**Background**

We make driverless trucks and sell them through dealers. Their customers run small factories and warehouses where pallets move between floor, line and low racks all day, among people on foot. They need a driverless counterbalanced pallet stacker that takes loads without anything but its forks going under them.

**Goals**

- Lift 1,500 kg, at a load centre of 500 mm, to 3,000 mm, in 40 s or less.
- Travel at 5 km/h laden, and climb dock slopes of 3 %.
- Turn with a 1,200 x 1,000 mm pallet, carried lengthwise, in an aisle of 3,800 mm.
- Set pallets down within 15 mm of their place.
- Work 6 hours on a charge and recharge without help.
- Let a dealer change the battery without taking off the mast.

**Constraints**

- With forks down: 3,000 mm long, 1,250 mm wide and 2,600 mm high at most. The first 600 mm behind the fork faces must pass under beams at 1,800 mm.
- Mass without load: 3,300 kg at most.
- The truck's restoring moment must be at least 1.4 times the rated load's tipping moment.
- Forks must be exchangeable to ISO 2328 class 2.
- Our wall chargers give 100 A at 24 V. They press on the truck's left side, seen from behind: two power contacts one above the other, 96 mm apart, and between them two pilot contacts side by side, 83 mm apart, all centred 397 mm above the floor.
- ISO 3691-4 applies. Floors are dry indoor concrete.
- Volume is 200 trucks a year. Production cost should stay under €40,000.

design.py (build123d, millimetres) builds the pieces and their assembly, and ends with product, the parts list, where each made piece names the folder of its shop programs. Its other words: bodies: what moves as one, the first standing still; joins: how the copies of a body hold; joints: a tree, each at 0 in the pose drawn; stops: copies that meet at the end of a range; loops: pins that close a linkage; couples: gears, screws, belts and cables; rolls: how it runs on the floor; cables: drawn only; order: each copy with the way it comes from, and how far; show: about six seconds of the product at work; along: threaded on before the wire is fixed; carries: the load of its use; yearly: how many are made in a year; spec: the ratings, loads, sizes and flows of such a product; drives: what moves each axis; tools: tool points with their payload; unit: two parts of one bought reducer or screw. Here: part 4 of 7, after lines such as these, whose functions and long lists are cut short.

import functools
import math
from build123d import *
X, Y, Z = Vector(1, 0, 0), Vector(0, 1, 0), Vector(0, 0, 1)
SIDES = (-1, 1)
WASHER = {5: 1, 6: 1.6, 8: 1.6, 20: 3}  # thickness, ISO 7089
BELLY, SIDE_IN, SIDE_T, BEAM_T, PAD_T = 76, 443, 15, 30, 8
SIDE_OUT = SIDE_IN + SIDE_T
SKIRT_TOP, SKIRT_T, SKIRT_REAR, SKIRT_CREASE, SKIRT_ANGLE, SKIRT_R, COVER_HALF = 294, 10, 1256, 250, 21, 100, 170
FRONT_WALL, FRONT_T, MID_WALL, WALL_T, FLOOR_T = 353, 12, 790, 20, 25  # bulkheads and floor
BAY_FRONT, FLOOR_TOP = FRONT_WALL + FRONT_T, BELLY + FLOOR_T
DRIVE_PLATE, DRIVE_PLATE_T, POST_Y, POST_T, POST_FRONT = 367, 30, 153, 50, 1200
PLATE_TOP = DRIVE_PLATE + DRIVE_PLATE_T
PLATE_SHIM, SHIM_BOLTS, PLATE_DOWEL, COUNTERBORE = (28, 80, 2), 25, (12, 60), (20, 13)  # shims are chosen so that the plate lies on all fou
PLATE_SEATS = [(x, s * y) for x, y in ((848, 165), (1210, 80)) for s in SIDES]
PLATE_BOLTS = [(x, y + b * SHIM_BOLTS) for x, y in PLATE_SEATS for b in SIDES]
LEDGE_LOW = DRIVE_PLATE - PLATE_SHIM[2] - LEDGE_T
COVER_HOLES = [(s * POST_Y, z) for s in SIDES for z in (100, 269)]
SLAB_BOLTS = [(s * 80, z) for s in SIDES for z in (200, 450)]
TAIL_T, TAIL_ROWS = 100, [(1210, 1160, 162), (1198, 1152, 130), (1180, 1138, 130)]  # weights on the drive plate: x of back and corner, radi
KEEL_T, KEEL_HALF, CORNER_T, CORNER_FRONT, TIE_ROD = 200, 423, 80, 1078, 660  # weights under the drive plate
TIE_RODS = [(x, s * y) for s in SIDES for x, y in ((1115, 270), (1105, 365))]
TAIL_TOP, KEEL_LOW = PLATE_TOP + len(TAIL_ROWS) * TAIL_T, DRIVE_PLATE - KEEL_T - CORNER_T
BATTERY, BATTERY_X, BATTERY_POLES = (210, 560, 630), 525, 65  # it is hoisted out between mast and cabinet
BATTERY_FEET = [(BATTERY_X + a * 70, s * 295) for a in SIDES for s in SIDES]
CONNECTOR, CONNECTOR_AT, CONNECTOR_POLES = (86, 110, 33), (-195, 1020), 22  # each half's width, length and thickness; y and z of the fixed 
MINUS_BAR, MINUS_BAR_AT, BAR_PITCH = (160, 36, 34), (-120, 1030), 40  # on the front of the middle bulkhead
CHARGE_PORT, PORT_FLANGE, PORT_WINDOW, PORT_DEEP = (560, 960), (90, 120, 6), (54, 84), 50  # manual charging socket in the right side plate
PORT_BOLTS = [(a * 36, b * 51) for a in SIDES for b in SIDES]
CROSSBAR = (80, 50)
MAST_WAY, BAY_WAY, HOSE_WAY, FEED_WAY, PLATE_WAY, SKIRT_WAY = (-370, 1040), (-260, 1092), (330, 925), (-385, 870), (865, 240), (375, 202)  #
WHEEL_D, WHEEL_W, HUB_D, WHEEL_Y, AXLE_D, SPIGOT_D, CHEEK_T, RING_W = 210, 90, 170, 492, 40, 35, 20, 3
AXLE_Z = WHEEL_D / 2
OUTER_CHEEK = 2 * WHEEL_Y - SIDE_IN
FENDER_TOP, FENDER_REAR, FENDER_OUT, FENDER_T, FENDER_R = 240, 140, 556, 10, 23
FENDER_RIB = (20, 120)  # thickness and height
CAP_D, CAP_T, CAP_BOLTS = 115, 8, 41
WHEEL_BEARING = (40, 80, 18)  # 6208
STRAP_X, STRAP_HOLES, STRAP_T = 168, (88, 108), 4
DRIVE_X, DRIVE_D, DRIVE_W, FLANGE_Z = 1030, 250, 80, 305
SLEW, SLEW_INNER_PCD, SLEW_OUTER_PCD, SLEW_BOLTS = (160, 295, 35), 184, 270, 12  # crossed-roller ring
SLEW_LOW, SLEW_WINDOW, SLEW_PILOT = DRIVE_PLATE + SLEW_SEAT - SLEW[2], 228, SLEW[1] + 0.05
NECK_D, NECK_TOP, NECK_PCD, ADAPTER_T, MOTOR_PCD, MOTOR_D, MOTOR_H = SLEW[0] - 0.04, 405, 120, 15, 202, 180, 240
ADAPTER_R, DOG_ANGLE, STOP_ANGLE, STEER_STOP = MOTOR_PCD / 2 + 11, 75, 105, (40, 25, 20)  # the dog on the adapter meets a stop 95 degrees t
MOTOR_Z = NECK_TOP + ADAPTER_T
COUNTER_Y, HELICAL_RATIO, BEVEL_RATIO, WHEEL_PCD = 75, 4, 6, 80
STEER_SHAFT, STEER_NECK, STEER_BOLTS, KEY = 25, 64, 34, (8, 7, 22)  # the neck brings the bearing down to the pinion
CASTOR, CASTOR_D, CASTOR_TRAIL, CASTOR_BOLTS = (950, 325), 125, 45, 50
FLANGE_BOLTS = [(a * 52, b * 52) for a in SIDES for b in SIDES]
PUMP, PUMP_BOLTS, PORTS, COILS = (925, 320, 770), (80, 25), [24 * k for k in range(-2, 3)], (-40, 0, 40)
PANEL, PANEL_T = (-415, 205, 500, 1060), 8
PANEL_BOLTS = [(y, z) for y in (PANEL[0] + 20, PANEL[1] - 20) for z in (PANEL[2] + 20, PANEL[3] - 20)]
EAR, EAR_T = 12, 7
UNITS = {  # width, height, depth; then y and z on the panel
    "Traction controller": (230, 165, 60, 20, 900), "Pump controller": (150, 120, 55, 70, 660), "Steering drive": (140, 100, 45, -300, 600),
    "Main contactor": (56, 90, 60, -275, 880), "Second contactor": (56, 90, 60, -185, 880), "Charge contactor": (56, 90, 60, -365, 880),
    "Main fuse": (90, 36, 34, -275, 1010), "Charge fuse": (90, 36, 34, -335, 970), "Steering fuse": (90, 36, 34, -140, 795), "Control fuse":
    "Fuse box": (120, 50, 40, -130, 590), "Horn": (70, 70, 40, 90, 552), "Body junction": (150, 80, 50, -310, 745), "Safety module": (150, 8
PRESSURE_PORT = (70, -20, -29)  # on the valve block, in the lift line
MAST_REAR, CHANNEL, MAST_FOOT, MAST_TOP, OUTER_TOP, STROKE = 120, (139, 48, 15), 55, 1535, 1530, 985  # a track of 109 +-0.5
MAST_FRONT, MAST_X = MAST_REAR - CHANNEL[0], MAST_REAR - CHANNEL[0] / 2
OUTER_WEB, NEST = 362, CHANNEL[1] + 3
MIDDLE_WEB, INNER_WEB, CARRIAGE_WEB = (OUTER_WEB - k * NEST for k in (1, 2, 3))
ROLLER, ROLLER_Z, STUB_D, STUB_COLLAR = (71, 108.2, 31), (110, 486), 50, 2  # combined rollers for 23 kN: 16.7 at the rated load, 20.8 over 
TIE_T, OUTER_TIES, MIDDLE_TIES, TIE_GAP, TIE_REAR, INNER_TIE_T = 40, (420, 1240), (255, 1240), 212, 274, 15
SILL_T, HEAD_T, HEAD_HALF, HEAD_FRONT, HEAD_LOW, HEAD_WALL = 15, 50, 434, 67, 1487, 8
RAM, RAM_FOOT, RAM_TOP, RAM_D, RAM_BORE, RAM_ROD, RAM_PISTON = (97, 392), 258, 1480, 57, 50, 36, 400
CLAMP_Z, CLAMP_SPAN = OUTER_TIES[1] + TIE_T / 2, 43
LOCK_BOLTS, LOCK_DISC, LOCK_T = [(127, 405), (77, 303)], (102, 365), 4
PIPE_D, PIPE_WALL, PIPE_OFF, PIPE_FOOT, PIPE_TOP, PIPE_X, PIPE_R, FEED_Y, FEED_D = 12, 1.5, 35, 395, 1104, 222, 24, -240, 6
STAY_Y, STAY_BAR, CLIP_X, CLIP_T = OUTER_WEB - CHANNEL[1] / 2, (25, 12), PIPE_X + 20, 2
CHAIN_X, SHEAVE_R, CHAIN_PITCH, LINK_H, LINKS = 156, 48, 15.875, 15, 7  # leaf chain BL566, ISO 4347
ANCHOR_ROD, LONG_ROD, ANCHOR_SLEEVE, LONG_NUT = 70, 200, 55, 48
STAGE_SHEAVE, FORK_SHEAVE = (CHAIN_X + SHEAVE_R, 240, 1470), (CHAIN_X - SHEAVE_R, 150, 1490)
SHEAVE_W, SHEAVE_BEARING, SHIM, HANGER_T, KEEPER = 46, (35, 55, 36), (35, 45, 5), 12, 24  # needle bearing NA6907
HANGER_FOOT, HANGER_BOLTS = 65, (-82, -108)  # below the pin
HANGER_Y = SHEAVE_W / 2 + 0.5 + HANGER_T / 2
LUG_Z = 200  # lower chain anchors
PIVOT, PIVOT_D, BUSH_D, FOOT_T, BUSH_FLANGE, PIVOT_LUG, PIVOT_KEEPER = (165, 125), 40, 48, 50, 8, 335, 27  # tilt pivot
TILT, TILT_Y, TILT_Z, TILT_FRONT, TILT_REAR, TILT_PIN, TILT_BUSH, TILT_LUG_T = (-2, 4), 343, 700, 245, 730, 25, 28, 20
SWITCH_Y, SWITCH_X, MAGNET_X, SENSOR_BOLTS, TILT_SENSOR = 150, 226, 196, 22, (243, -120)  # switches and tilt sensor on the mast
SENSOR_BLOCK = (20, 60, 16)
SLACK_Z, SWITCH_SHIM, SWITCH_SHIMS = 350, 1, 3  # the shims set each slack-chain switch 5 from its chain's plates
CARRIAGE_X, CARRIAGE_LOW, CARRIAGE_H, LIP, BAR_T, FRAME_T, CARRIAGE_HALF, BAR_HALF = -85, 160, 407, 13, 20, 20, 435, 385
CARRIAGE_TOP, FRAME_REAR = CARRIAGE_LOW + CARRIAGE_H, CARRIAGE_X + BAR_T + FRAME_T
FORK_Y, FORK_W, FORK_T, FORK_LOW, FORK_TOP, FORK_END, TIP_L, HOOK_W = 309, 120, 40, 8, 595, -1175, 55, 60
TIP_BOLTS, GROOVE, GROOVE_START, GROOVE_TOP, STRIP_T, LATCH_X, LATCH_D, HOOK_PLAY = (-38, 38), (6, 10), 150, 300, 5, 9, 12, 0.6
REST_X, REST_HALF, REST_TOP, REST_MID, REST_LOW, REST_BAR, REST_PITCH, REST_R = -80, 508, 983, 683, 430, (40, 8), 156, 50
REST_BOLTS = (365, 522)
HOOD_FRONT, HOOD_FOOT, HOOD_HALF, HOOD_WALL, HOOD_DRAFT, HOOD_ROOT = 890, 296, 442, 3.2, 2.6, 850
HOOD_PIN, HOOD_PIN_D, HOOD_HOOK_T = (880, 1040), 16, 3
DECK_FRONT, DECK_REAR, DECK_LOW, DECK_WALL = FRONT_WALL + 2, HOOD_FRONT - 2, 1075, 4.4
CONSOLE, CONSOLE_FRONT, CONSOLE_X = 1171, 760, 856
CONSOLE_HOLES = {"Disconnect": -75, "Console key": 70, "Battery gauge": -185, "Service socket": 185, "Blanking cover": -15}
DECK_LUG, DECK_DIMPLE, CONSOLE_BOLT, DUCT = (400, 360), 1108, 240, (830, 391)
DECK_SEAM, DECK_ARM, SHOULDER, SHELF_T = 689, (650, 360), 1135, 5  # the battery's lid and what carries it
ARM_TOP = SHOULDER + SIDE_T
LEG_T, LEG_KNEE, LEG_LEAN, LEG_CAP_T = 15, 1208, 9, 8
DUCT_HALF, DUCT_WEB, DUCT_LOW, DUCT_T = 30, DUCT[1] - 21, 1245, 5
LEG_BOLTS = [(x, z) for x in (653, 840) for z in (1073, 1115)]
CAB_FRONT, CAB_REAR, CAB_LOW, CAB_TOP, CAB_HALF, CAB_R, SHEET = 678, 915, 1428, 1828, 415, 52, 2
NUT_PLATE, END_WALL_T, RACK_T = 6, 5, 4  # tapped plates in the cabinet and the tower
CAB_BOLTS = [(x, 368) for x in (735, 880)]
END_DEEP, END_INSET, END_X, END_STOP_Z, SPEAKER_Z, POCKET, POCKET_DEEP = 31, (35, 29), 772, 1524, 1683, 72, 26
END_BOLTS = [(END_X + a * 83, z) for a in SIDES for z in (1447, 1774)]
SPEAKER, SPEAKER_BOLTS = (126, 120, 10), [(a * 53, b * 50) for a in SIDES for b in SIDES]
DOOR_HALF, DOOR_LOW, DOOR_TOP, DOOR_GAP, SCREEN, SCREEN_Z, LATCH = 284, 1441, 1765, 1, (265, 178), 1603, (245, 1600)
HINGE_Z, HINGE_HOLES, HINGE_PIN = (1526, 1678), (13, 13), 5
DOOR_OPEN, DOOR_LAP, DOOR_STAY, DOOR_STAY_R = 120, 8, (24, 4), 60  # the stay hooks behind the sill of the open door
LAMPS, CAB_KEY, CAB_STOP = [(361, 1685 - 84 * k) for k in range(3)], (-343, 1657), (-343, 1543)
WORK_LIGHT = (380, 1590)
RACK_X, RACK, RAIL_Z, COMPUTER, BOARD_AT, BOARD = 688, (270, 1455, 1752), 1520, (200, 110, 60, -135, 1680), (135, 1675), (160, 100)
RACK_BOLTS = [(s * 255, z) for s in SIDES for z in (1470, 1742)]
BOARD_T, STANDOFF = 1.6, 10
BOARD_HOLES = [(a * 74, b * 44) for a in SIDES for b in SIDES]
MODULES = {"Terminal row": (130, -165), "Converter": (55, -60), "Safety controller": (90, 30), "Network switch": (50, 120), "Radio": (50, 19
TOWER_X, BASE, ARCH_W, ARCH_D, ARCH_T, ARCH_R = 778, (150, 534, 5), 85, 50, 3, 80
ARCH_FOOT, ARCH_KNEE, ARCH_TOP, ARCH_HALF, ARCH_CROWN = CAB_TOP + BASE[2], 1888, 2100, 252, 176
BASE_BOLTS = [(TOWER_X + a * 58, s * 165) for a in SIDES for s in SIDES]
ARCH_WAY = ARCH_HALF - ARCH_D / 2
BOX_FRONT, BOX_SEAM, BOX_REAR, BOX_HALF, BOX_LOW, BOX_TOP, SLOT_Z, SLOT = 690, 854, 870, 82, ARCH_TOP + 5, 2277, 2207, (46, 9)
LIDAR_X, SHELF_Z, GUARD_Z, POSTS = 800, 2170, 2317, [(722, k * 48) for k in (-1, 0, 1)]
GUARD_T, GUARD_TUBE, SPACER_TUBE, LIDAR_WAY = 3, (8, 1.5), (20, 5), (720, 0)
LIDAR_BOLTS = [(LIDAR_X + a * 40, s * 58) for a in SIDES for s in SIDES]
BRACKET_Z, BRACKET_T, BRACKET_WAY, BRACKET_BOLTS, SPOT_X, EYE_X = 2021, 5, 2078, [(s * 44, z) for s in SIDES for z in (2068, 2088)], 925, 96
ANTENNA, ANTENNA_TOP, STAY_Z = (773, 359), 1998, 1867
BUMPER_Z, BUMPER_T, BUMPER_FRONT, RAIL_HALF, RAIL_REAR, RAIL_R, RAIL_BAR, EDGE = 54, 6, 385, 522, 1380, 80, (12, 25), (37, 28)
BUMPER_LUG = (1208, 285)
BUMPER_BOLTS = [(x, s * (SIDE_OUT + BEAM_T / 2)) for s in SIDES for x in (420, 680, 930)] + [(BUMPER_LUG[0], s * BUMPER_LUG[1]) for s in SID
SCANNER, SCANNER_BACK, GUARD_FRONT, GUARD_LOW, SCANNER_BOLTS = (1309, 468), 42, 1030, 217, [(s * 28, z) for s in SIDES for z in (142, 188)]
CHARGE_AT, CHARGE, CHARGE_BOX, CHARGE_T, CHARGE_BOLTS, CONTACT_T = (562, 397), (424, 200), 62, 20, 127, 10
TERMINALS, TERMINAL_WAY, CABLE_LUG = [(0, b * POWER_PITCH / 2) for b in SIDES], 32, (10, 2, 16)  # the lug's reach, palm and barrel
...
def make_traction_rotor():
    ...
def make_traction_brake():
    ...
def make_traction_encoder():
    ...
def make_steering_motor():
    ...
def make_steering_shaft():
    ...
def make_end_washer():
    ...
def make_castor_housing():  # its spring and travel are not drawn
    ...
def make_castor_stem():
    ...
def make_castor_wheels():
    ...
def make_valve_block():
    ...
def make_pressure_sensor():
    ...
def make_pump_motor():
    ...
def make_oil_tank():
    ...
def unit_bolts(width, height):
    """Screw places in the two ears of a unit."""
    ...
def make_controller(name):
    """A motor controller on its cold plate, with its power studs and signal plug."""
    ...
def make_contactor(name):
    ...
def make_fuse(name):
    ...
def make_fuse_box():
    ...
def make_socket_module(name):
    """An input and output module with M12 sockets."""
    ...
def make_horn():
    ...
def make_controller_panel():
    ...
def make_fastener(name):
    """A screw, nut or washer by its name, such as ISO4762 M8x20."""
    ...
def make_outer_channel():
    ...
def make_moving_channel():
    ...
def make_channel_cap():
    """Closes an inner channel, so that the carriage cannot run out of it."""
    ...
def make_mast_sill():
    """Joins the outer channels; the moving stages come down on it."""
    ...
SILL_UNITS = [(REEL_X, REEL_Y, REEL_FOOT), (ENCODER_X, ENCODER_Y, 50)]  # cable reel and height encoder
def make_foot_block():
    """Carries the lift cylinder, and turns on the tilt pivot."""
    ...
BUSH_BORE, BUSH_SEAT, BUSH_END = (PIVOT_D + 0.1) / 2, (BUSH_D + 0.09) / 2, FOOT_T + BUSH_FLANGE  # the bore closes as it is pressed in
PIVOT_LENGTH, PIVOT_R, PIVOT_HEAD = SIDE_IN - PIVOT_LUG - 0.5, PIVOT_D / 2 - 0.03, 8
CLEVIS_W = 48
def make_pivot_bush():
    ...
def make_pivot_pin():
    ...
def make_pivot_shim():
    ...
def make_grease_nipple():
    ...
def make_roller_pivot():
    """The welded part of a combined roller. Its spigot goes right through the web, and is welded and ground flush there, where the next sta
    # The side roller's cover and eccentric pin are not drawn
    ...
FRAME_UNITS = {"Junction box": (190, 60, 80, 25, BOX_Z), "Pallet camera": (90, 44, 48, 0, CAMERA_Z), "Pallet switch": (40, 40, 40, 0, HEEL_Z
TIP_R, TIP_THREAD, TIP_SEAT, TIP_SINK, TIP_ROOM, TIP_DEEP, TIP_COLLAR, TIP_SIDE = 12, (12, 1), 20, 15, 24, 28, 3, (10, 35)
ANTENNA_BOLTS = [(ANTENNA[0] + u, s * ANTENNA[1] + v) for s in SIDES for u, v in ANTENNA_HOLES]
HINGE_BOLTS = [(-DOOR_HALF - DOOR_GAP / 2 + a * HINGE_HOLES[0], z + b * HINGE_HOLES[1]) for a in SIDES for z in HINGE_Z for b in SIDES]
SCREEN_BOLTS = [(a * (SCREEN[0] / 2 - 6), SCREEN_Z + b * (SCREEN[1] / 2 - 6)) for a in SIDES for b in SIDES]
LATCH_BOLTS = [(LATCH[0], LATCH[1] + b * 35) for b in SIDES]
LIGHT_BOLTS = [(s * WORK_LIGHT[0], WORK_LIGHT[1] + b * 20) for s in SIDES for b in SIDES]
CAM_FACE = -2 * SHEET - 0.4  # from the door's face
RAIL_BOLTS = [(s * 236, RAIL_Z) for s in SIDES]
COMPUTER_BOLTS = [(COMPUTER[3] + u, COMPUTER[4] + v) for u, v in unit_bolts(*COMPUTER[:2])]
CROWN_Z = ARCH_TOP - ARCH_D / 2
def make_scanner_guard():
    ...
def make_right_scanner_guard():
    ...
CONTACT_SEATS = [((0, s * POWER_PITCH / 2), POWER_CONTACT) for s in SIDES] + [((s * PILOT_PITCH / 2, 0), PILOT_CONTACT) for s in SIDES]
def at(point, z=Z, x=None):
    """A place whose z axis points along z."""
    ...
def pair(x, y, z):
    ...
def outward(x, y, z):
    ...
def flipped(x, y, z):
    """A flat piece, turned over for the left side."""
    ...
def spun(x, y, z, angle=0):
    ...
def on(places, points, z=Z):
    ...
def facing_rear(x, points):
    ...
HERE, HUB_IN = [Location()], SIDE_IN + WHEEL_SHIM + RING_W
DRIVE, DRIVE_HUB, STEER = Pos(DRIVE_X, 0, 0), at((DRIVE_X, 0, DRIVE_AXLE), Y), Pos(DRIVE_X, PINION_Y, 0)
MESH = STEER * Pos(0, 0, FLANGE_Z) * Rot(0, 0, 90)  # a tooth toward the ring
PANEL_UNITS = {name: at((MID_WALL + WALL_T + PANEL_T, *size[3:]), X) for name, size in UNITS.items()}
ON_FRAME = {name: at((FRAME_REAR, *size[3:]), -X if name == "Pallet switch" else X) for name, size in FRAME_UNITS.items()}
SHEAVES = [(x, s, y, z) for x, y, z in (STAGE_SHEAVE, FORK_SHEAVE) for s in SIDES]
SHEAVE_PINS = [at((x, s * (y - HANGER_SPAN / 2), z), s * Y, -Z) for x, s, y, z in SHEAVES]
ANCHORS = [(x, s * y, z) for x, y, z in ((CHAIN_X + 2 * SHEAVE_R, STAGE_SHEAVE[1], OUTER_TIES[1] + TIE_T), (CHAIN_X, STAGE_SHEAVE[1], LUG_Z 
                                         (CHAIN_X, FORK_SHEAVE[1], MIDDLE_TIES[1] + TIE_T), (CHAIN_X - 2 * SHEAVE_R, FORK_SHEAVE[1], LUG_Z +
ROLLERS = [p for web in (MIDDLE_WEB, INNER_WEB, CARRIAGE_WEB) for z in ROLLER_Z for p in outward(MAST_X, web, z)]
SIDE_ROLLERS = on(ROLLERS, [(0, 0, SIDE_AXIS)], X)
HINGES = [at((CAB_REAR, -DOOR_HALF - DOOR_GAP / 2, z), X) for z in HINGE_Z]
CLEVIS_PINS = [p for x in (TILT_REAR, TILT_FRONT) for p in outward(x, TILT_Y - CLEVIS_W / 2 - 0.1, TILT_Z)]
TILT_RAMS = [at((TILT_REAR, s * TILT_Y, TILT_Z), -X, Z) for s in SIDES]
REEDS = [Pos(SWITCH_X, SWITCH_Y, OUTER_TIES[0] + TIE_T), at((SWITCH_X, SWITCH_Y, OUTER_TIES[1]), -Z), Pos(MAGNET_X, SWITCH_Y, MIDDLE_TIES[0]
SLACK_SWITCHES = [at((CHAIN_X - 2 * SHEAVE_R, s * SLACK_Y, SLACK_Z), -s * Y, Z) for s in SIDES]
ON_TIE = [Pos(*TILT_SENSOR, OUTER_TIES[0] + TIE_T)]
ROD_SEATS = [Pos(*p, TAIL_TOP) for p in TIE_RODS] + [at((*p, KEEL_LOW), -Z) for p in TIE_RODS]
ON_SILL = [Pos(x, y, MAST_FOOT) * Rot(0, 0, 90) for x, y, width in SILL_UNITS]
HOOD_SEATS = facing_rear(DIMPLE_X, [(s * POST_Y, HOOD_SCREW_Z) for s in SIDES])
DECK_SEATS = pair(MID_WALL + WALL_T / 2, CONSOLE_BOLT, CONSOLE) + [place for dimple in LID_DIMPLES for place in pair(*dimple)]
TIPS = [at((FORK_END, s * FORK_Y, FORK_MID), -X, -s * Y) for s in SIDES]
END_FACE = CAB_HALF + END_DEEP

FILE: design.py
END_UNITS = outward(END_X, END_FACE + SHEET, SPEAKER_Z)
END_STOPS = outward(END_X, END_FACE - POCKET_DEEP, END_STOP_Z)
ON_CONSOLE = {name: Pos(CONSOLE_X, y, CONSOLE) for name, y in CONSOLE_HOLES.items()}
SCANNERS = [Pos(SCANNER[0], s * SCANNER[1], 0) * Rot(0, 0, s * 45) for s in SIDES]
CHARGER = at((CHARGE_AT[0], -SIDE_OUT, CHARGE_AT[1]), -Y)
CABLE_LUGS = [CHARGER * at((*p, CHARGE_BOX + CHARGE_T - CONTACT_T), -Z, s * X) for s, p in zip(SIDES, TERMINALS)]
ON_CONNECTOR, ON_BAR, ON_PORT = at((BAY_FRONT, *CONNECTOR_AT), X, -Z), at((MID_WALL, *MINUS_BAR_AT), -X), at((CHARGE_PORT[0], SIDE_OUT, CHARGE_PORT[1]), Y)
RACK_FACE, UNDER_ROOF = RACK_X + RACK_T, CAB_TOP - SHEET - NUT_PLATE
PIVOT_PINS = outward(PIVOT[0], PIVOT_LUG, PIVOT[1])
STAYS = pair(0, STAY_Y, PIPE_TOP - PIPE_D / 2)


AT = {
    # chassis
    "Left side plate": pair(0, SIDE_IN + SIDE_T / 2, 0)[:1], "Right side plate": pair(0, SIDE_IN + SIDE_T / 2, 0)[1:],
    "Eye pad": pair(0, SIDE_OUT + PAD_T / 2, 0), "Side beam": pair(0, SIDE_OUT + BEAM_T / 2, 0), "Inner cheek": pair(0, SIDE_IN - CHEEK_T / 2, 0),
    "Outer cheek": pair(0, OUTER_CHEEK + FENDER_T / 2, 0), "Fender": pair(0, (SIDE_IN + FENDER_OUT) / 2, 0), "Gusset": flipped(0, 0, FENDER_TOP + SIDE_T / 2),
    "Fender rib": pair(FENDER_REAR - FENDER_T - FENDER_RIB[0] / 2, WHEEL_Y, BELLY + FENDER_RIB[1] / 2),
    "Crossbar": [Pos(FRONT_WALL - CROSSBAR[0] / 2, 0, BELLY + CROSSBAR[1] / 2)], "Front bulkhead": [Pos(FRONT_WALL, 0, 0)], "Middle bulkhead": [Pos(MID_WALL, 0, 0)],
    "Floor": [Pos(0, 0, BELLY)], "Drive plate": [Pos(0, 0, DRIVE_PLATE)], "Rear post": pair(0, POST_Y, 0), "Left skirt": HERE, "Right skirt": HERE,
    "Front ledge": [Pos(0, 0, LEDGE_LOW)], "Rear ledge": [Pos(0, 0, LEDGE_LOW)], "Plate shim": [Pos(*p, DRIVE_PLATE) for p in PLATE_SEATS],
    "Plate dowel": [Pos(*p, PLATE_TOP - PLATE_DOWEL[1]) for p in PLATE_SEATS[:2]], "Plate screw": [Pos(*p, PLATE_TOP - COUNTERBORE[1]) for p in PLATE_BOLTS],
    "Hood pin": [at((HOOD_PIN[0], s * SIDE_IN, HOOD_PIN[1]), -s * Y) for s in SIDES],
    "Wheel cover": [Pos(SKIRT_REAR - SKIRT_T, 0, 0)], "Cover screw": facing_rear(SKIRT_REAR, COVER_HOLES),
    "Bumper lug": [Pos(BUMPER_LUG[0], s * BUMPER_LUG[1], BELLY) * Rot(0, 0, s * SKIRT_ANGLE) for s in SIDES],
    "Deck arm": [p * Rot(0, 0, 180) for p in pair(*DECK_ARM, SHOULDER)], "Deck rail": [Pos(DECK_SEAM, 0, 0)], "Console shelf": [Pos(0, 0, CONSOLE - DECK_WALL)],
    "Arm screw": pair(MID_WALL + WALL_T / 2, DECK_ARM[1], ARM_TOP), "Scanner guard": HERE, "Right scanner guard": HERE,
    "Deck lug": pair(*DECK_LUG, DECK_DIMPLE - DECK_WALL - SIDE_T), "Chassis lug": [p * Rot(0, 0, 180) for p in pair(TILT_REAR, TILT_Y, TILT_Z)],
    "Pivot lug": pair(0, PIVOT_LUG + CHEEK_T / 2, 0), "Steering stop": [DRIVE * Rot(0, 0, DOG_ANGLE + s * STOP_ANGLE) * Pos(ADAPTER_R + 4, 0, PLATE_TOP) for s in SIDES],
    "Ballast slab": [Pos(MID_WALL, 0, 0)], "Slab screw": facing_rear(MID_WALL + WALL_T, SLAB_BOLTS),
    **{name: [Pos(0, 0, PLATE_TOP + k * TAIL_T)] for k, name in enumerate(("Low weight", "Middle weight", "Top weight"))},
    "Keel weight": flipped(0, 0, DRIVE_PLATE - KEEL_T / 2), "Corner weight": flipped(0, 0, KEEL_LOW + CORNER_T / 2),
    "Tie rod": [Pos(*p, (TAIL_TOP + KEEL_LOW + TIE_ROD) / 2) for p in TIE_RODS], "Rod washer": ROD_SEATS, "Rod nut": on(ROD_SEATS, [(0, 0, WASHER[20])]),
    "Battery": [Pos(BATTERY_X, 0, FLOOR_TOP)], "Battery screw": [Pos(*p, FLOOR_TOP + 7) for p in BATTERY_FEET],
    "Battery socket": [ON_CONNECTOR], "Battery plug": [ON_CONNECTOR], "Minus bar": [ON_BAR], "Charging socket": [ON_PORT], "Port screw": on([ON_PORT], [(*p, PORT_FLANGE[2]) for p in PORT_BOLTS]),
    "Bay screw": [place * Pos(*p, EAR_T) for place, size in ((ON_CONNECTOR, CONNECTOR), (ON_BAR, MINUS_BAR)) for p in unit_bolts(*size[:2])],
    "Strap block": [Pos(STRAP_X, -SIDE_OUT - BEAM_T, 0)], "Strap holder": [Pos(STRAP_X, -SIDE_OUT - BEAM_T - 12, 0)],
    "Strap screw": [at((STRAP_X, -SIDE_OUT - BEAM_T - 12 - STRAP_T, z), -Y) for z in STRAP_HOLES],
    "Grommet": pair(*DUCT, CAB_LOW - LEG_CAP_T) + pair(TOWER_X, ARCH_WAY, UNDER_ROOF) + on(HERE, [(TOWER_X, 0, BOX_LOW), (*LIDAR_WAY, SHELF_Z)], -Z) + facing_rear(FRONT_WALL, [MAST_WAY, FEED_WAY]),
    "Plate grommet": [at((*PLATE_WAY, PLATE_TOP), -Z)], "Bay liner": facing_rear(MID_WALL, [BAY_WAY]), "Charging liner": [CHARGER * Rot(180, 0, 0)],
    "Small grommet": [at((SKIRT_HOLE.X, s * SKIRT_HOLE.Y, SKIRT_HOLE.Z), -X.rotate(Axis.Z, s * SKIRT_ANGLE), Z) for s in SIDES]
                     + [at((ANTENNA[0], s * ARCH_HALF, STAY_Z - 5), -s * Y) for s in SIDES],
    "Lamp grommet": on(HERE, [(TOWER_X + ARCH_W / 2, 0, CROWN_Z), (BOX_REAR + BRACKET_T, 0, BRACKET_WAY)], -X),
    # load wheels
    "Wheel hub": outward(0, HUB_IN, AXLE_Z), "Load tyre": outward(0, HUB_IN, AXLE_Z),
    "Wheel inner race": on(outward(0, HUB_IN, AXLE_Z), [(0, 0, 0), (0, 0, WHEEL_W - BEARING_W)]), "Wheel outer race": on(outward(0, HUB_IN, AXLE_Z), [(0, 0, 0), (0, 0, WHEEL_W - BEARING_W)]),
    "Bearing spacer": outward(0, HUB_IN + BEARING_W, AXLE_Z), "Distance ring": on(outward(0, HUB_IN, AXLE_Z), [(0, 0, -RING_W), (0, 0, WHEEL_W)]),
    "Wheel shim": outward(0, SIDE_IN, AXLE_Z), "Load axle": outward(0, SIDE_IN, AXLE_Z), "Axle cap": outward(0, OUTER_CHEEK + FENDER_T, AXLE_Z),
    "Cap bolt": on(outward(0, OUTER_CHEEK + FENDER_T, AXLE_Z), [(0, s * CAP_BOLTS, CAP_T) for s in SIDES]),
    # drive unit
    "Gearbox": [DRIVE], "Input shaft": [DRIVE], "Countershaft": [DRIVE * Pos(0, COUNTER_Y, 0)], "Output shaft": [DRIVE_HUB], "Drive wheel": [DRIVE_HUB], "Drive tyre": [DRIVE_HUB],
    "Wheel bolt": on([DRIVE_HUB], ring_of(WHEEL_PCD, 5, 8), -Z), "Ring gear": [DRIVE * Pos(0, 0, FLANGE_Z)],
    "Slewing inner ring": [DRIVE * Pos(0, 0, SLEW_LOW)], "Slewing outer ring": [DRIVE * Pos(0, 0, SLEW_LOW)],
    "Ring screw": on([DRIVE], ring_of(SLEW_INNER_PCD, SLEW_BOLTS, SLEW_LOW + SLEW[2] - 11)), "Slewing screw": on([DRIVE], ring_of(SLEW_OUTER_PCD, SLEW_BOLTS, PLATE_TOP, 15)),
    "Motor adapter": [DRIVE * Pos(0, 0, NECK_TOP)], "Adapter screw": on([DRIVE], ring_of(NECK_PCD, 4, MOTOR_Z, 45)), "Steering dog": [DRIVE * at(DOG + Z * NECK_TOP, DOG_WAY, Z)],
    "Traction stator": [DRIVE * Pos(0, 0, MOTOR_Z)], "Traction rotor": [DRIVE * Pos(0, 0, MOTOR_Z)], "Traction brake": [DRIVE * Pos(0, 0, MOTOR_Z + MOTOR_H)],
    "Traction encoder": [DRIVE * Pos(0, 0, MOTOR_Z + MOTOR_H + 50)], "Motor screw": on([DRIVE], ring_of(MOTOR_PCD, 4, MOTOR_Z + 12, 45)),
    "Steering motor": [STEER * Pos(0, 0, PLATE_TOP)], "Steering shaft": [MESH], "Pinion": [MESH],
    "End washer": [STEER * Pos(0, 0, FLANGE_Z - 4)], "Pinion screw": on([STEER], [(0, 0, FLANGE_Z - 4)], -Z),
    "Steering screw": on([STEER], [(a * STEER_BOLTS, s * STEER_BOLTS, PLATE_TOP + 10) for a in SIDES for s in SIDES]),
    "Castor housing": pair(*CASTOR, 0), "Castor stem": pair(*CASTOR, 0), "Castor wheels": outward(CASTOR[0] + CASTOR_TRAIL, CASTOR[1], CASTOR_D / 2),
    "Castor screw": on(pair(*CASTOR, PLATE_TOP), [(a * CASTOR_BOLTS, b * CASTOR_BOLTS, 0) for a in SIDES for b in SIDES]),
    # power unit and controllers
    "Valve block": [Pos(PUMP)], "Pump motor": [Pos(PUMP)], "Oil tank": [Pos(PUMP)], "Pressure sensor": on([Pos(PUMP)], [PRESSURE_PORT], X),
    "Flange screw": [place for way in SIDES for place in on([Pos(PUMP)], [(*p, way * 48) for p in FLANGE_BOLTS], way * Z)],
    "Pump screw": facing_rear(MID_WALL + WALL_T + 10, [(PUMP[1] + s * PUMP_BOLTS[0], PUMP[2] + a * PUMP_BOLTS[1]) for s in SIDES for a in SIDES]),
    "Controller panel": [Pos(MID_WALL + WALL_T, 0, 0)], "Panel screw": facing_rear(MID_WALL + WALL_T + PANEL_T, PANEL_BOLTS),
    **{name: [place] for name, place in PANEL_UNITS.items()},
    "Controller screw": [place * Pos(*p, EAR_T) for name, place in PANEL_UNITS.items() for p in unit_bolts(*UNITS[name][:2])],
    # mast
    "Outer channel": spun(MAST_X, OUTER_WEB, MAST_FOOT, 180), "Moving channel": spun(MAST_X, MIDDLE_WEB, MAST_FOOT, 180) + spun(MAST_X, INNER_WEB, MAST_FOOT, 180),
    "Channel cap": spun(MAST_X, INNER_WEB, MAST_TOP, 180), "Mast sill": [Pos(0, 0, MAST_FOOT)], "Foot block": pair(0, OUTER_WEB + FOOT_T / 2, 0), "Pivot bush": outward(PIVOT[0], OUTER_WEB, PIVOT[1]),
    "Pivot pin": PIVOT_PINS, "Pivot screw": on(PIVOT_PINS, [(PIVOT_KEEPER, 0, -PIVOT_HEAD)], -Z), "Grease nipple": on(PIVOT_PINS, [(0, 0, -PIVOT_HEAD)], -Z),
    "Pivot shim": outward(PIVOT[0], OUTER_WEB + BUSH_END + 0.1, PIVOT[1]),
    "Roller pivot": ROLLERS, "Mast roller": on(ROLLERS, [(0, 0, STUB_COLLAR)]), "Side roller": SIDE_ROLLERS,
    "Outer tie": [Pos(0, 0, z) for z in OUTER_TIES], "Middle tie": [Pos(0, 0, z) for z in MIDDLE_TIES], "Left shroud": HERE, "Right shroud": HERE,
    "Mast lug": pair(TILT_FRONT, TILT_Y, TILT_Z), "Clamp pad": on(outward(RAM[0], OUTER_WEB, CLAMP_Z), [(a * CLAMP_SPAN, 0, 0) for a in SIDES]),
    "Saddle": spun(*RAM, CLAMP_Z),
    **{name: on(outward(*RAM, CLAMP_Z), [(a * CLAMP_SPAN, 0, 3 + lift) for a in SIDES]) for name, lift in (("Saddle washer", 0), ("Saddle screw", WASHER[8]))},
    "Head plate": [Pos(0, 0, MAST_TOP)], "Head skirt": HERE,
    "Head hanger": [Pos(x, s * y + a * HANGER_Y, z) for x, s, y, z in SHEAVES[:2] for a in SIDES], "Inner hanger": [Pos(x, s * y + a * HANGER_Y, z) for x, s, y, z in SHEAVES[2:] for a in SIDES],
    "Sheave": [at((x, s * (y - SHEAVE_W / 2), z), s * Y) for x, s, y, z in SHEAVES],
    "Sheave inner race": [at((x, s * (y - SHEAVE_BEARING[2] / 2), z), s * Y) for x, s, y, z in SHEAVES],
    "Sheave outer race": [at((x, s * (y - SHEAVE_BEARING[2] / 2), z), s * Y) for x, s, y, z in SHEAVES],
    "Sheave shim": on([at((x, s * y, z), s * Y) for x, s, y, z in SHEAVES], [(0, 0, -SHEAVE_BEARING[2] / 2 - SHIM[2]), (0, 0, SHEAVE_BEARING[2] / 2)]),
    "Hanger screw": facing_rear(MAST_REAR + INNER_TIE_T, [(s * y + a * HANGER_Y, z + v) for x, s, y, z in SHEAVES[2:] for a in SIDES for v in HANGER_BOLTS]),
    "Sheave pin": SHEAVE_PINS, "Keeper screw": on(SHEAVE_PINS, [(KEEPER, 0, -5)], -Z),
    "Inner top tie": [Pos(MAST_REAR, 0, 0)], "Inner low tie": [Pos(MAST_REAR + INNER_TIE_T / 2, 0, LUG_Z + TIE_T - 45)],
    "Stage lug": pair(CHAIN_X, STAGE_SHEAVE[1], LUG_Z + TIE_T / 2), "Carriage lug": flipped(CHAIN_X - 2 * SHEAVE_R, FORK_SHEAVE[1], LUG_Z + TIE_T / 2),
    "Fixed chain end": [Pos(p) for p in ANCHORS[:2]], "Chain end": [Pos(p) for p in ANCHORS[2:]], "Anchor lock nut": [Pos(p) for p in ANCHORS],
    "Anchor sleeve": [at((x, y, z - TIE_T), -Z) for x, y, z in ANCHORS[:2]], "Long nut": [at((x, y, z - TIE_T - ANCHOR_SLEEVE), -Z) for x, y, z in ANCHORS[:2]],
    "Anchor nut": [at((x, y, z - TIE_T), -Z) for x, y, z in ANCHORS[2:]],
    "Lift barrel": [Pos(RAM[0], s * RAM[1], RAM_FOOT) * Rot(0, 0, s * 135) for s in SIDES], "Lift rod": pair(*RAM, RAM_PISTON), "Ram nut": pair(*RAM, MAST_TOP + HEAD_T),
    "Nut lock": flipped(0, 0, MAST_TOP + HEAD_T + LOCK_T / 2), "Lock bolt": [place for p in LOCK_BOLTS for place in pair(*p, MAST_TOP + HEAD_T + LOCK_T)],
    "Pipe stay": STAYS, "Pipe clip": STAYS, "Clip screw": on(STAYS, [(CLIP_X, 0, CLIP_T)]),
    "Oil pipe": HERE, "Feed nipple": [Pos(PIPE_X, FEED_Y, PIPE_TOP)], "Tilt barrel": TILT_RAMS, "Tilt rod": TILT_RAMS,
    "Clevis pin": CLEVIS_PINS, "Circlip": on(CLEVIS_PINS, [(0, 0, CLEVIS_W + 0.55)]), "Lug bush": on(CLEVIS_PINS, [(0, 0, (CLEVIS_W - TILT_LUG_T) / 2 + 0.1)]),
    "Cable reel": ON_SILL[:1], "Height encoder": ON_SILL[1:], "Sill screw": [place * Pos(*p, EAR_T) for place, unit in zip(ON_SILL, SILL_UNITS) for p in unit_bolts(unit[2], 70)],
    "Mast switch": REEDS[:2], "Switch magnet": REEDS[2:], "Tilt sensor": ON_TIE, "Slack switch": SLACK_SWITCHES,
    "Switch screw": on(REEDS + ON_TIE + SLACK_SWITCHES, [(0, s * SENSOR_BOLTS, SENSOR_BLOCK[2]) for s in SIDES]),
    "Switch shim": on(SLACK_SWITCHES, [(0, 0, -SWITCH_SHIM * k) for k in reversed(range(SWITCH_SHIMS))]),
    # carriage
    "Carriage frame": [Pos(FRAME_REAR - FRAME_T / 2, 0, 0)], "Fork bar": [Pos(CARRIAGE_X + BAR_T / 2, 0, CARRIAGE_TOP), Pos(CARRIAGE_X + BAR_T / 2, 0, CARRIAGE_LOW) * Rot(180, 0, 0)],
    "Roller plate": pair(0, CARRIAGE_WEB - FRAME_T / 2, 0), "Heel plate": [Pos(FRAME_REAR, 0, 0)], "Fork": pair(0, FORK_Y, 0), "Groove strip": pair(0, FORK_Y, 0),
    "Fork hook": pair(CARRIAGE_X, FORK_Y, CARRIAGE_TOP) + [p * Rot(180, 0, 0) for p in pair(CARRIAGE_X, FORK_Y, CARRIAGE_LOW - HOOK_PLAY)],
    "Fork latch": pair(CARRIAGE_X + LATCH_X, FORK_Y, FORK_TOP), "Fork tip": TIPS, "Tip screw": on(TIPS, [(y, 0, TIP_SEAT) for y in TIP_BOLTS]),
    "Tip sensor": on(TIPS, [(0, 0, TIP_DEEP)]), "Backrest hoop": [Pos(REST_X, 0, 0)], "Backrest rail": [Pos(REST_X, 0, REST_MID)],
    "Backrest slat": [Pos(REST_X, REST_PITCH * (k - 2.5), REST_MID + REST_BAR[1] / 2) for k in range(6)], "Backrest stile": pair(0, CARRIAGE_HALF + PAD_T / 2, 0),
    "Backrest screw": [p for z in REST_BOLTS for p in outward(FRAME_REAR - FRAME_T / 2, CARRIAGE_HALF + PAD_T, z)],
    **{name: [place] for name, place in ON_FRAME.items()},
    "Sensor screw": [place * Pos(*p, EAR_T) for name, place in ON_FRAME.items() for p in unit_bolts(*FRAME_UNITS[name][:2])],
    # hood and deck
    "Hood": HERE, "Cover washer": HOOD_SEATS + DECK_SEATS, "Hood screw": on(HOOD_SEATS, [(0, 0, WASHER[6])]), "Deck": HERE, "Battery lid": HERE,
    "Hood hook": [Pos(HOOD_FRONT, s * (HOOD_HALF - HOOD_WALL), HOOD_PIN[1]) * Rot(0, 0, -s * HOOD_DRAFT) * Pos(0, -s * HOOD_HOOK_T / 2, 0) for s in SIDES],
    "Deck screw": on(DECK_SEATS, [(0, 0, WASHER[6])]), **{name: [place] for name, place in ON_CONSOLE.items()},
    "Disconnect contacts": [ON_CONSOLE["Disconnect"]],
    "Ring nut": on(ON_CONSOLE.values(), [(0, 0, -DECK_WALL - SHELF_T)], -Z) + on(facing_rear(CAB_REAR, [*LAMPS, CAB_KEY, CAB_STOP]), [(0, 0, -SHEET)], -Z)
                + on(END_STOPS, [(0, 0, -3)], -Z) + [at((TOWER_X, 0, UNDER_ROOF), -Z)],
    # cabinet
    "Left leg": HERE, "Right leg": HERE, "Leg screw": [p for x, z in LEG_BOLTS for p in outward(x, SIDE_OUT + LEG_T, z)], "Leg cap": flipped(0, 0, CAB_LOW - LEG_CAP_T / 2),
    "Duct web": spun(DUCT[0], 0, 0), "Duct cheek": [place * Pos(a * DUCT_HALF, 0, 0) for place in spun(DUCT[0], 0, 0) for a in SIDES],
    "Cabinet foot": flipped(0, 0, CAB_LOW + SHEET + NUT_PLATE / 2), "Cabinet screw": [at((x, s * y, CAB_LOW - LEG_CAP_T), -Z) for x, y in CAB_BOLTS for s in SIDES],
    "Cabinet shell": HERE, "Cabinet back": [Pos(CAB_FRONT, 0, 0)], "Roof stiffener": [Pos(0, 0, CAB_TOP - SHEET)], "End wall": pair(0, CAB_HALF - END_WALL_T / 2, 0),
    "Left end frame": HERE, "Right end frame": HERE, "End cover": pair(0, END_FACE + SHEET / 2, 0), "End screw": [p for x, z in END_BOLTS for p in outward(x, END_FACE + SHEET, z)],
    "Speaker": END_UNITS[:1], "Filter fan": END_UNITS[1:], "Speaker screw": on(END_UNITS, [(*p, SPEAKER[2] - 3) for p in SPEAKER_BOLTS]),
    "Speaker nut": on(END_UNITS, [(*p, -SHEET) for p in SPEAKER_BOLTS], -Z), "Hinge nut": [at((CAB_REAR - SHEET, *p), -X) for p in HINGE_BOLTS],
    "Stop button": facing_rear(CAB_REAR, [CAB_STOP]) + END_STOPS, "Key switch": facing_rear(CAB_REAR, [CAB_KEY]),
    "Reset button": facing_rear(CAB_REAR, LAMPS[:1]), "Start button": facing_rear(CAB_REAR, LAMPS[1:2]), "Power lamp": facing_rear(CAB_REAR, LAMPS[2:]),
    "Door": [Pos(CAB_REAR, 0, 0)], "Door stop": [Pos(CAB_REAR - SHEET, 0, 0)],
    "Door stay": [Pos(CAB_REAR + HINGE_PIN, HINGES[0].position.Y, DOOR_LOW + DOOR_LAP + 7) * Rot(0, 0, DOOR_OPEN)], "Cabinet leaf": HINGES, "Door leaf": HINGES, "Hinge screw": facing_rear(CAB_REAR + 4, HINGE_BOLTS),
    "Screen": facing_rear(CAB_REAR, [(0, SCREEN_Z)]), "Screen glass": facing_rear(CAB_REAR, [(0, SCREEN_Z)]), "Latch housing": facing_rear(CAB_REAR, [LATCH]), "Latch handle": facing_rear(CAB_REAR, [LATCH]),
    "Door screw": [at((CAB_REAR - SHEET, *p), -X) for p in SCREEN_BOLTS + LATCH_BOLTS], "Latch cam": facing_rear(CAB_REAR + CAM_FACE, [LATCH]),
    "Cam washer": [at((CAB_REAR + CAM_FACE - 3, *LATCH), -X)], "Cam screw": [at((CAB_REAR + CAM_FACE - 4.2, *LATCH), -X)],
    "Work light": [at((CAB_FRONT, s * WORK_LIGHT[0], WORK_LIGHT[1]), -X, -Y) for s in SIDES],
    "Light screw": facing_rear(CAB_FRONT + SHEET, LIGHT_BOLTS), "Rack spacer": facing_rear(CAB_FRONT + SHEET, RACK_BOLTS), "Rack plate": [Pos(RACK_X, 0, 0)],
    "Rack screw": facing_rear(RACK_FACE, RACK_BOLTS), "DIN rail": facing_rear(RACK_FACE, [(0, RAIL_Z)]), "Rail screw": facing_rear(RACK_FACE + 1, RAIL_BOLTS),

    **{name: facing_rear(RACK_FACE, [(y, RAIL_Z)]) for name, (width, y) in MODULES.items()},
    "Computer": facing_rear(RACK_FACE, [COMPUTER[3:]]), "Computer screw": facing_rear(RACK_FACE + EAR_T, COMPUTER_BOLTS),
    "Standoff": on(facing_rear(RACK_X, [BOARD_AT]), [(*p, 0) for p in BOARD_HOLES]), "IO board": facing_rear(RACK_X + STANDOFF, [BOARD_AT]),
    "Board screw": on(facing_rear(RACK_X + STANDOFF + BOARD_T, [BOARD_AT]), [(*p, 0) for p in BOARD_HOLES]),
    # tower
    "Tower base": [Pos(0, 0, CAB_TOP)], "Base screw": [Pos(*p, ARCH_FOOT) for p in BASE_BOLTS], "Arch cheek": [Pos(TOWER_X + a * (ARCH_W - ARCH_T) / 2, 0, 0) for a in SIDES],
    "Arch back": [Pos(TOWER_X, 0, 0)], "Arch soffit": [Pos(TOWER_X, 0, 0)], "Box floor": [Pos(0, 0, ARCH_TOP)], "Box back": HERE, "Box side": pair(0, BOX_HALF - SHEET / 2, 0),
    "Box front": [Pos(BOX_FRONT, 0, 0)], "Lamp pad": [Pos(BOX_REAR - SHEET, 0, 0)],
    "Lidar shelf": [Pos(0, 0, SHELF_Z)], "Box lid": [Pos(0, 0, BOX_TOP)], "Guard post": [Pos(*p, BOX_TOP) for p in POSTS], "Lidar guard": [Pos(0, 0, GUARD_Z)],
    "Guard screw": [Pos(*p, GUARD_Z + GUARD_T) for p in POSTS], "Lidar": [Pos(LIDAR_X, 0, SHELF_Z)], "Lidar window": [Pos(LIDAR_X, 0, SHELF_Z)],
    "Lidar screw": [Pos(*p, SHELF_Z + 6) for p in LIDAR_BOLTS], "Lamp bracket": HERE, "Bracket screw": facing_rear(BOX_REAR + BRACKET_T, BRACKET_BOLTS),
    "Spotlight": [Pos(SPOT_X, 0, BRACKET_Z + BRACKET_T)], "Rear camera": [Pos(EYE_X, 0, BRACKET_Z)],
    "Lamp screw": pair(EYE_X, 12, BRACKET_Z + BRACKET_T) + [at((SPOT_X, s * 12, BRACKET_Z), -Z) for s in SIDES],
    "Beacon": [Pos(TOWER_X, 0, ARCH_FOOT)], "Beacon dome": [Pos(TOWER_X, 0, ARCH_FOOT)], "Antenna": pair(*ANTENNA, CAB_TOP), "Antenna screw": [Pos(*p, CAB_TOP + 3) for p in ANTENNA_BOLTS],
    # bumper and charging plate
    "Bumper plate": flipped(0, 0, BUMPER_Z + BUMPER_T / 2), "Bumper bridge": [Pos(0, 0, BUMPER_Z)], "Bumper rail": [Pos(0, 0, BUMPER_Z)], "Safety edge": [Pos(0, 0, BUMPER_Z)],
    "Bumper spacer": [Pos(*p, BUMPER_Z + BUMPER_T) for p in BUMPER_BOLTS], "Bumper screw": [at((*p, BUMPER_Z), -Z) for p in BUMPER_BOLTS],
    "Scanner post": SCANNERS, "Scanner": SCANNERS, "Scanner window": SCANNERS, "Scanner display": SCANNERS,
    "Scanner screw": on(SCANNERS, [(-SCANNER_BACK - BUMPER_T, *p) for p in SCANNER_BOLTS], -X),
    "Charging box": [CHARGER], "Charging plate": [CHARGER * Pos(0, 0, CHARGE_BOX)], "Charging spacer": on([CHARGER], [(a * CHARGE_BOLTS, 0, 0) for a in SIDES]),
    "Power contact": on([CHARGER], [(*p, CHARGE_BOX + CHARGE_T - CONTACT_T) for p, size in CONTACT_SEATS[:2]]),
    "Pilot contact": on([CHARGER], [(*p, CHARGE_BOX + CHARGE_T - CONTACT_T) for p, size in CONTACT_SEATS[2:]]),
    "Contact washer": on([CHARGER], [(*p, CHARGE_BOX) for p in CONTACT_BOLTS], -Z) + on(CABLE_LUGS, [(0, 0, CABLE_LUG[1])]),
    "Contact screw": on([CHARGER], [(*p, CHARGE_BOX - WASHER[5]) for p in CONTACT_BOLTS], -Z), "Cable lug": CABLE_LUGS, "Terminal screw": on(CABLE_LUGS, [(0, 0, CABLE_LUG[1] + WASHER[5])]),
    **{name: on([CHARGER], [(a * CHARGE_BOLTS, 0, CHARGE_BOX + CHARGE_T - CONTACT_T + lift) for a in SIDES]) for name, lift in (("Charging washer", 0), ("Charging screw", WASHER[8]))},
}


def placed(piece, name):
    return [place * piece for place in AT[name]]


FASTENERS = {
    "Cover screw": "ISO10642 M8x25", "Slab screw": "ISO4762 M12x40", "Tie rod": f"ROD M20x{TIE_ROD}", "Rod washer": "ISO7089 M20", "Rod nut": "ISO4032 M20", "Battery screw": "ISO4762 M8x20",
    "Plate screw": "ISO4762 M12x40", "Bay screw": "ISO4762 M6x16", "Port screw": "ISO7380 M6x16",
    "Strap screw": "ISO7380 M5x12", "Cap bolt": "ISO4017 M10x18", "Wheel bolt": "ISO4017 M12x25", "Ring screw": "ISO4762 M10x70", "Slewing screw": "ISO4762 M10x55",
    "Adapter screw": "ISO10642 M10x30", "Motor screw": "ISO4762 M8x25", "Pinion screw": "ISO4762 M8x20", "Steering screw": "ISO4762 M8x25", "Steering dog": "ISO4762 M10x16",
    "Castor screw": "ISO4762 M10x45", "Flange screw": "ISO4762 M6x20", "Pump screw": "ISO4762 M10x25", "Panel screw": "ISO4762 M8x20",
    "Controller screw": "ISO4762 M6x14", "Clip screw": "ISO4762 M6x12", "Arm screw": "ISO4762 M8x25", "Pivot screw": "ISO4762 M6x20",
    "Saddle screw": "ISO4017 M8x20", "Saddle washer": "ISO7089 M8", "Lock bolt": "ISO4017 M10x20",
    "Keeper screw": "ISO4762 M6x16", "Anchor lock nut": "ISO4035 M16", "Anchor nut": "ISO4032 M16", "Ram nut": "ISO4035 M20",
    "Sill screw": "ISO4762 M6x16", "Switch screw": "ISO4762 M5x25", "Fork latch": "ISO4762 M12x35", "Tip screw": "ISO4762 M8x35", "Backrest screw": "ISO4762 M10x25",
    "Sensor screw": "ISO4762 M6x16", "Cover washer": "ISO7089 M6", "Contact washer": "ISO7089 M5", "Charging washer": "ISO7089 M8", "Hood screw": "ISO7380 M6x16",
    "Deck screw": "ISO7380 M6x16", "Leg screw": "ISO10642 M10x25", "Cabinet screw": "ISO4762 M6x16", "End screw": "ISO7380 M4x40", "Speaker screw": "ISO7380 M4x16",
    "Speaker nut": "ISO10511 M4", "Hinge screw": "ISO10642 M4x12", "Hinge nut": "ISO10511 M4", "Door screw": "ISO7380 M3x6", "Hanger screw": "ISO4762 M6x30",
    "Cam screw": "ISO7380 M5x10", "Light screw": "ISO7380 M5x10", "Rack screw": "ISO4762 M5x10", "Rail screw": "ISO7380 M4x6", "Computer screw": "ISO4762 M4x12",
    "Board screw": "ISO7380 M3x6", "Base screw": "ISO10642 M6x14", "Guard screw": "ISO4762 M4x50", "Lidar screw": "ISO4762 M5x12", "Bracket screw": "ISO7380 M4x12",
    "Lamp screw": "ISO7380 M5x12", "Antenna screw": "ISO10642 M4x10", "Bumper screw": "ISO4762 M8x35", "Scanner screw": "ISO4762 M5x12",
    "Contact screw": "ISO4762 M5x16", "Terminal screw": "ISO4762 M5x8", "Charging screw": "ISO4762 M8x85",
}

if __name__ == "__main__":
    assembly = Compound(children=[
        *placed(make_left_side_plate(), "Left side plate"),  # Left side plate
        *placed(make_right_side_plate(), "Right side plate"),  # Right side plate
        *placed(make_eye_pad(), "Eye pad"),  # Eye pad
        *placed(make_side_beam(), "Side beam"),  # Side beam
        *placed(make_inner_cheek(), "Inner cheek"),  # Inner cheek
        *placed(make_outer_cheek(), "Outer cheek"),  # Outer cheek
        *placed(make_fender(), "Fender"),  # Fender
        *placed(make_fender_rib(), "Fender rib"),  # Fender rib
        *placed(make_gusset(), "Gusset"),  # Gusset
        *placed(make_crossbar(), "Crossbar"),  # Crossbar
        *placed(make_front_bulkhead(), "Front bulkhead"),  # Front bulkhead
        *placed(make_middle_bulkhead(), "Middle bulkhead"),  # Middle bulkhead
        *placed(make_floor(), "Floor"),  # Floor
        *placed(make_drive_plate(), "Drive plate"),  # Drive plate
        *placed(make_front_ledge(), "Front ledge"),  # Front ledge
        *placed(make_rear_ledge(), "Rear ledge"),  # Rear ledge
        *placed(make_plate_shim(), "Plate shim"),  # Plate shim
        *placed(make_plate_dowel(), "Plate dowel"),  # Plate dowel
        *placed(make_fastener(FASTENERS["Plate screw"]), "Plate screw"),  # Plate screw
        *placed(make_rear_post(), "Rear post"),  # Rear post
        *placed(make_left_skirt(), "Left skirt"),  # Left skirt
        *placed(make_right_skirt(), "Right skirt"),  # Right skirt
        *placed(make_hood_pin(), "Hood pin"),  # Hood pin
        *placed(make_wheel_cover(), "Wheel cover"),  # Wheel cover
        *placed(make_fastener(FASTENERS["Cover screw"]), "Cover screw"),  # Cover screw
        *placed(make_bumper_lug(), "Bumper lug"),  # Bumper lug
        *placed(make_deck_arm(), "Deck arm"),  # Deck arm
        *placed(make_deck_rail(), "Deck rail"),  # Deck rail
        *placed(make_console_shelf(), "Console shelf"),  # Console shelf
        *placed(make_fastener(FASTENERS["Arm screw"]), "Arm screw"),  # Arm screw
        *placed(make_scanner_guard(), "Scanner guard"),  # Scanner guard
        *placed(make_right_scanner_guard(), "Right scanner guard"),  # Right scanner guard
        *placed(make_deck_lug(), "Deck lug"),  # Deck lug
        *placed(make_chassis_lug(), "Chassis lug"),  # Chassis lug
        *placed(make_pivot_lug(), "Pivot lug"),  # Pivot lug
        *placed(make_steering_stop(), "Steering stop"),  # Steering stop
        *placed(make_ballast_slab(), "Ballast slab"),  # Ballast slab
        *placed(make_fastener(FASTENERS["Slab screw"]), "Slab screw"),  # Slab screw
        *placed(make_low_weight(), "Low weight"),  # Low weight
        *placed(make_middle_weight(), "Middle weight"),  # Middle weight
        *placed(make_top_weight(), "Top weight"),  # Top weight
        *placed(make_keel_weight(), "Keel weight"),  # Keel weight
        *placed(make_corner_weight(), "Corner weight"),  # Corner weight
        *placed(make_fastener(FASTENERS["Tie rod"]), "Tie rod"),  # Tie rod
        *placed(make_fastener(FASTENERS["Rod washer"]), "Rod washer"),  # Rod washer
        *placed(make_fastener(FASTENERS["Rod nut"]), "Rod nut"),  # Rod nut
        *placed(make_battery(), "Battery"),  # Battery
        *placed(make_fastener(FASTENERS["Battery screw"]), "Battery screw"),  # Battery screw
        *placed(make_battery_socket(), "Battery socket"),  # Battery socket
        *placed(make_battery_plug(), "Battery plug"),  # Battery plug
        *placed(make_minus_bar(), "Minus bar"),  # Minus bar
        *placed(make_fastener(FASTENERS["Bay screw"]), "Bay screw"),  # Bay screw
        *placed(make_charging_socket(), "Charging socket"),  # Charging socket
        *placed(make_fastener(FASTENERS["Port screw"]), "Port screw"),  # Port screw
        *placed(make_strap_block(), "Strap block"),  # Strap block
        *placed(make_strap_holder(), "Strap holder"),  # Strap holder
        *placed(make_fastener(FASTENERS["Strap screw"]), "Strap screw"),  # Strap screw
        *placed(make_grommet("Grommet"), "Grommet"),  # Grommet
        *placed(make_grommet("Plate grommet"), "Plate grommet"),  # Plate grommet
        *placed(make_grommet("Bay liner"), "Bay liner"),  # Bay liner
        *placed(make_grommet("Charging liner"), "Charging liner"),  # Charging liner
        *placed(make_grommet("Small grommet"), "Small grommet"),  # Small grommet
        *placed(make_grommet("Lamp grommet"), "Lamp grommet"),  # Lamp grommet
        *placed(make_wheel_hub(), "Wheel hub"),  # Wheel hub
        *placed(make_load_tyre(), "Load tyre"),  # Load tyre
        *placed(make_race(WHEEL_BEARING, False), "Wheel inner race"),  # Wheel inner race
        *placed(make_race(WHEEL_BEARING, True), "Wheel outer race"),  # Wheel outer race
        *placed(make_bearing_spacer(), "Bearing spacer"),  # Bearing spacer
        *placed(make_distance_ring(), "Distance ring"),  # Distance ring
        *placed(make_wheel_shim(), "Wheel shim"),  # Wheel shim
        *placed(make_load_axle(), "Load axle"),  # Load axle
        *placed(make_axle_cap(), "Axle cap"),  # Axle cap
        *placed(make_fastener(FASTENERS["Cap bolt"]), "Cap bolt"),  # Cap bolt
        *placed(make_gearbox(), "Gearbox"),  # Gearbox
        *placed(make_input_shaft(), "Input shaft"),  # Input shaft
        *placed(make_countershaft(), "Countershaft"),  # Countershaft
        *placed(make_output_shaft(), "Output shaft"),  # Output shaft
        *placed(make_drive_wheel(), "Drive wheel"),  # Drive wheel
        *placed(make_drive_tyre(), "Drive tyre"),  # Drive tyre
        *placed(make_fastener(FASTENERS["Wheel bolt"]), "Wheel bolt"),  # Wheel bolt
        *placed(make_ring_gear(), "Ring gear"),  # Ring gear
        *placed(make_slewing_ring(False), "Slewing inner ring"),  # Slewing inner ring
        *placed(make_slewing_ring(True), "Slewing outer ring"),  # Slewing outer ring
        *placed(make_fastener(FASTENERS["Ring screw"]), "Ring screw"),  # Ring screw
        *placed(make_fastener(FASTENERS["Slewing screw"]), "Slewing screw"),  # Slewing screw
        *placed(make_motor_adapter(), "Motor adapter"),  # Motor adapter
        *placed(make_fastener(FASTENERS["Adapter screw"]), "Adapter screw"),  # Adapter screw
        *placed(make_fastener(FASTENERS["Steering dog"]), "Steering dog"),  # Steering dog
        *placed(make_traction_stator(), "Traction stator"),  # Traction stator
        *placed(make_traction_rotor(), "Traction rotor"),  # Traction rotor
        *placed(make_traction_brake(), "Traction brake"),  # Traction brake
        *placed(make_traction_encoder(), "Traction encoder"),  # Traction encoder
        *placed(make_fastener(FASTENERS["Motor screw"]), "Motor screw"),  # Motor screw
        *placed(make_steering_motor(), "Steering motor"),  # Steering motor
        *placed(make_steering_shaft(), "Steering shaft"),  # Steering shaft
        *placed(make_pinion(), "Pinion"),  # Pinion
        *placed(make_end_washer(), "End washer"),  # End washer
        *placed(make_fastener(FASTENERS["Pinion screw"]), "Pinion screw"),  # Pinion screw
        *placed(make_fastener(FASTENERS["Steering screw"]), "Steering screw"),  # Steering screw
        *placed(make_castor_housing(), "Castor housing"),  # Castor housing
        *placed(make_castor_stem(), "Castor stem"),  # Castor stem
        *placed(make_castor_wheels(), "Castor wheels"),  # Castor wheels
        *placed(make_fastener(FASTENERS["Castor screw"]), "Castor screw"),  # Castor screw
        *placed(make_valve_block(), "Valve block"),  # Valve block
        *placed(make_pump_motor(), "Pump motor"),  # Pump motor
        *placed(make_oil_tank(), "Oil tank"),  # Oil tank
        *placed(make_pressure_sensor(), "Pressure sensor"),  # Pressure sensor
        *placed(make_fastener(FASTENERS["Flange screw"]), "Flange screw"),  # Flange screw
        *placed(make_fastener(FASTENERS["Pump screw"]), "Pump screw"),  # Pump screw
        *placed(make_controller_panel(), "Controller panel"),  # Controller panel
        *placed(make_fastener(FASTENERS["Panel screw"]), "Panel screw"),  # Panel screw
        *placed(make_controller("Traction controller"), "Traction controller"),  # Traction controller
        *placed(make_controller("Pump controller"), "Pump controller"),  # Pump controller
        *placed(make_controller("Steering drive"), "Steering drive"),  # Steering drive
        *placed(make_contactor("Main contactor"), "Main contactor"),  # Main contactor
        *placed(make_contactor("Second contactor"), "Second contactor"),  # Second contactor
        *placed(make_contactor("Charge contactor"), "Charge contactor"),  # Charge contactor
        *placed(make_fuse("Main fuse"), "Main fuse"),  # Main fuse
        *placed(make_fuse("Charge fuse"), "Charge fuse"),  # Charge fuse
        *placed(make_fuse("Steering fuse"), "Steering fuse"),  # Steering fuse
        *placed(make_fuse("Control fuse"), "Control fuse"),  # Control fuse
        *placed(make_fuse_box(), "Fuse box"),  # Fuse box
        *placed(make_horn(), "Horn"),  # Horn
        *placed(make_socket_module("Body junction"), "Body junction"),  # Body junction
        *placed(make_socket_module("Safety module"), "Safety module"),  # Safety module
        *placed(make_fastener(FASTENERS["Controller screw"]), "Controller screw"),  # Controller screw
        *placed(make_outer_channel(), "Outer channel"),  # Outer channel
        *placed(make_moving_channel(), "Moving channel"),  # Moving channel
        *placed(make_channel_cap(), "Channel cap"),  # Channel cap
        *placed(make_mast_sill(), "Mast sill"),  # Mast sill
        *placed(make_foot_block(), "Foot block"),  # Foot block
        *placed(make_pivot_bush(), "Pivot bush"),  # Pivot bush
        *placed(make_pivot_pin(), "Pivot pin"),  # Pivot pin
        *placed(make_fastener(FASTENERS["Pivot screw"]), "Pivot screw"),  # Pivot screw
        *placed(make_grease_nipple(), "Grease nipple"),  # Grease nipple
        *placed(make_pivot_shim(), "Pivot shim"),  # Pivot shim
        *placed(make_roller_pivot(), "Roller pivot"),  # Roller pivot
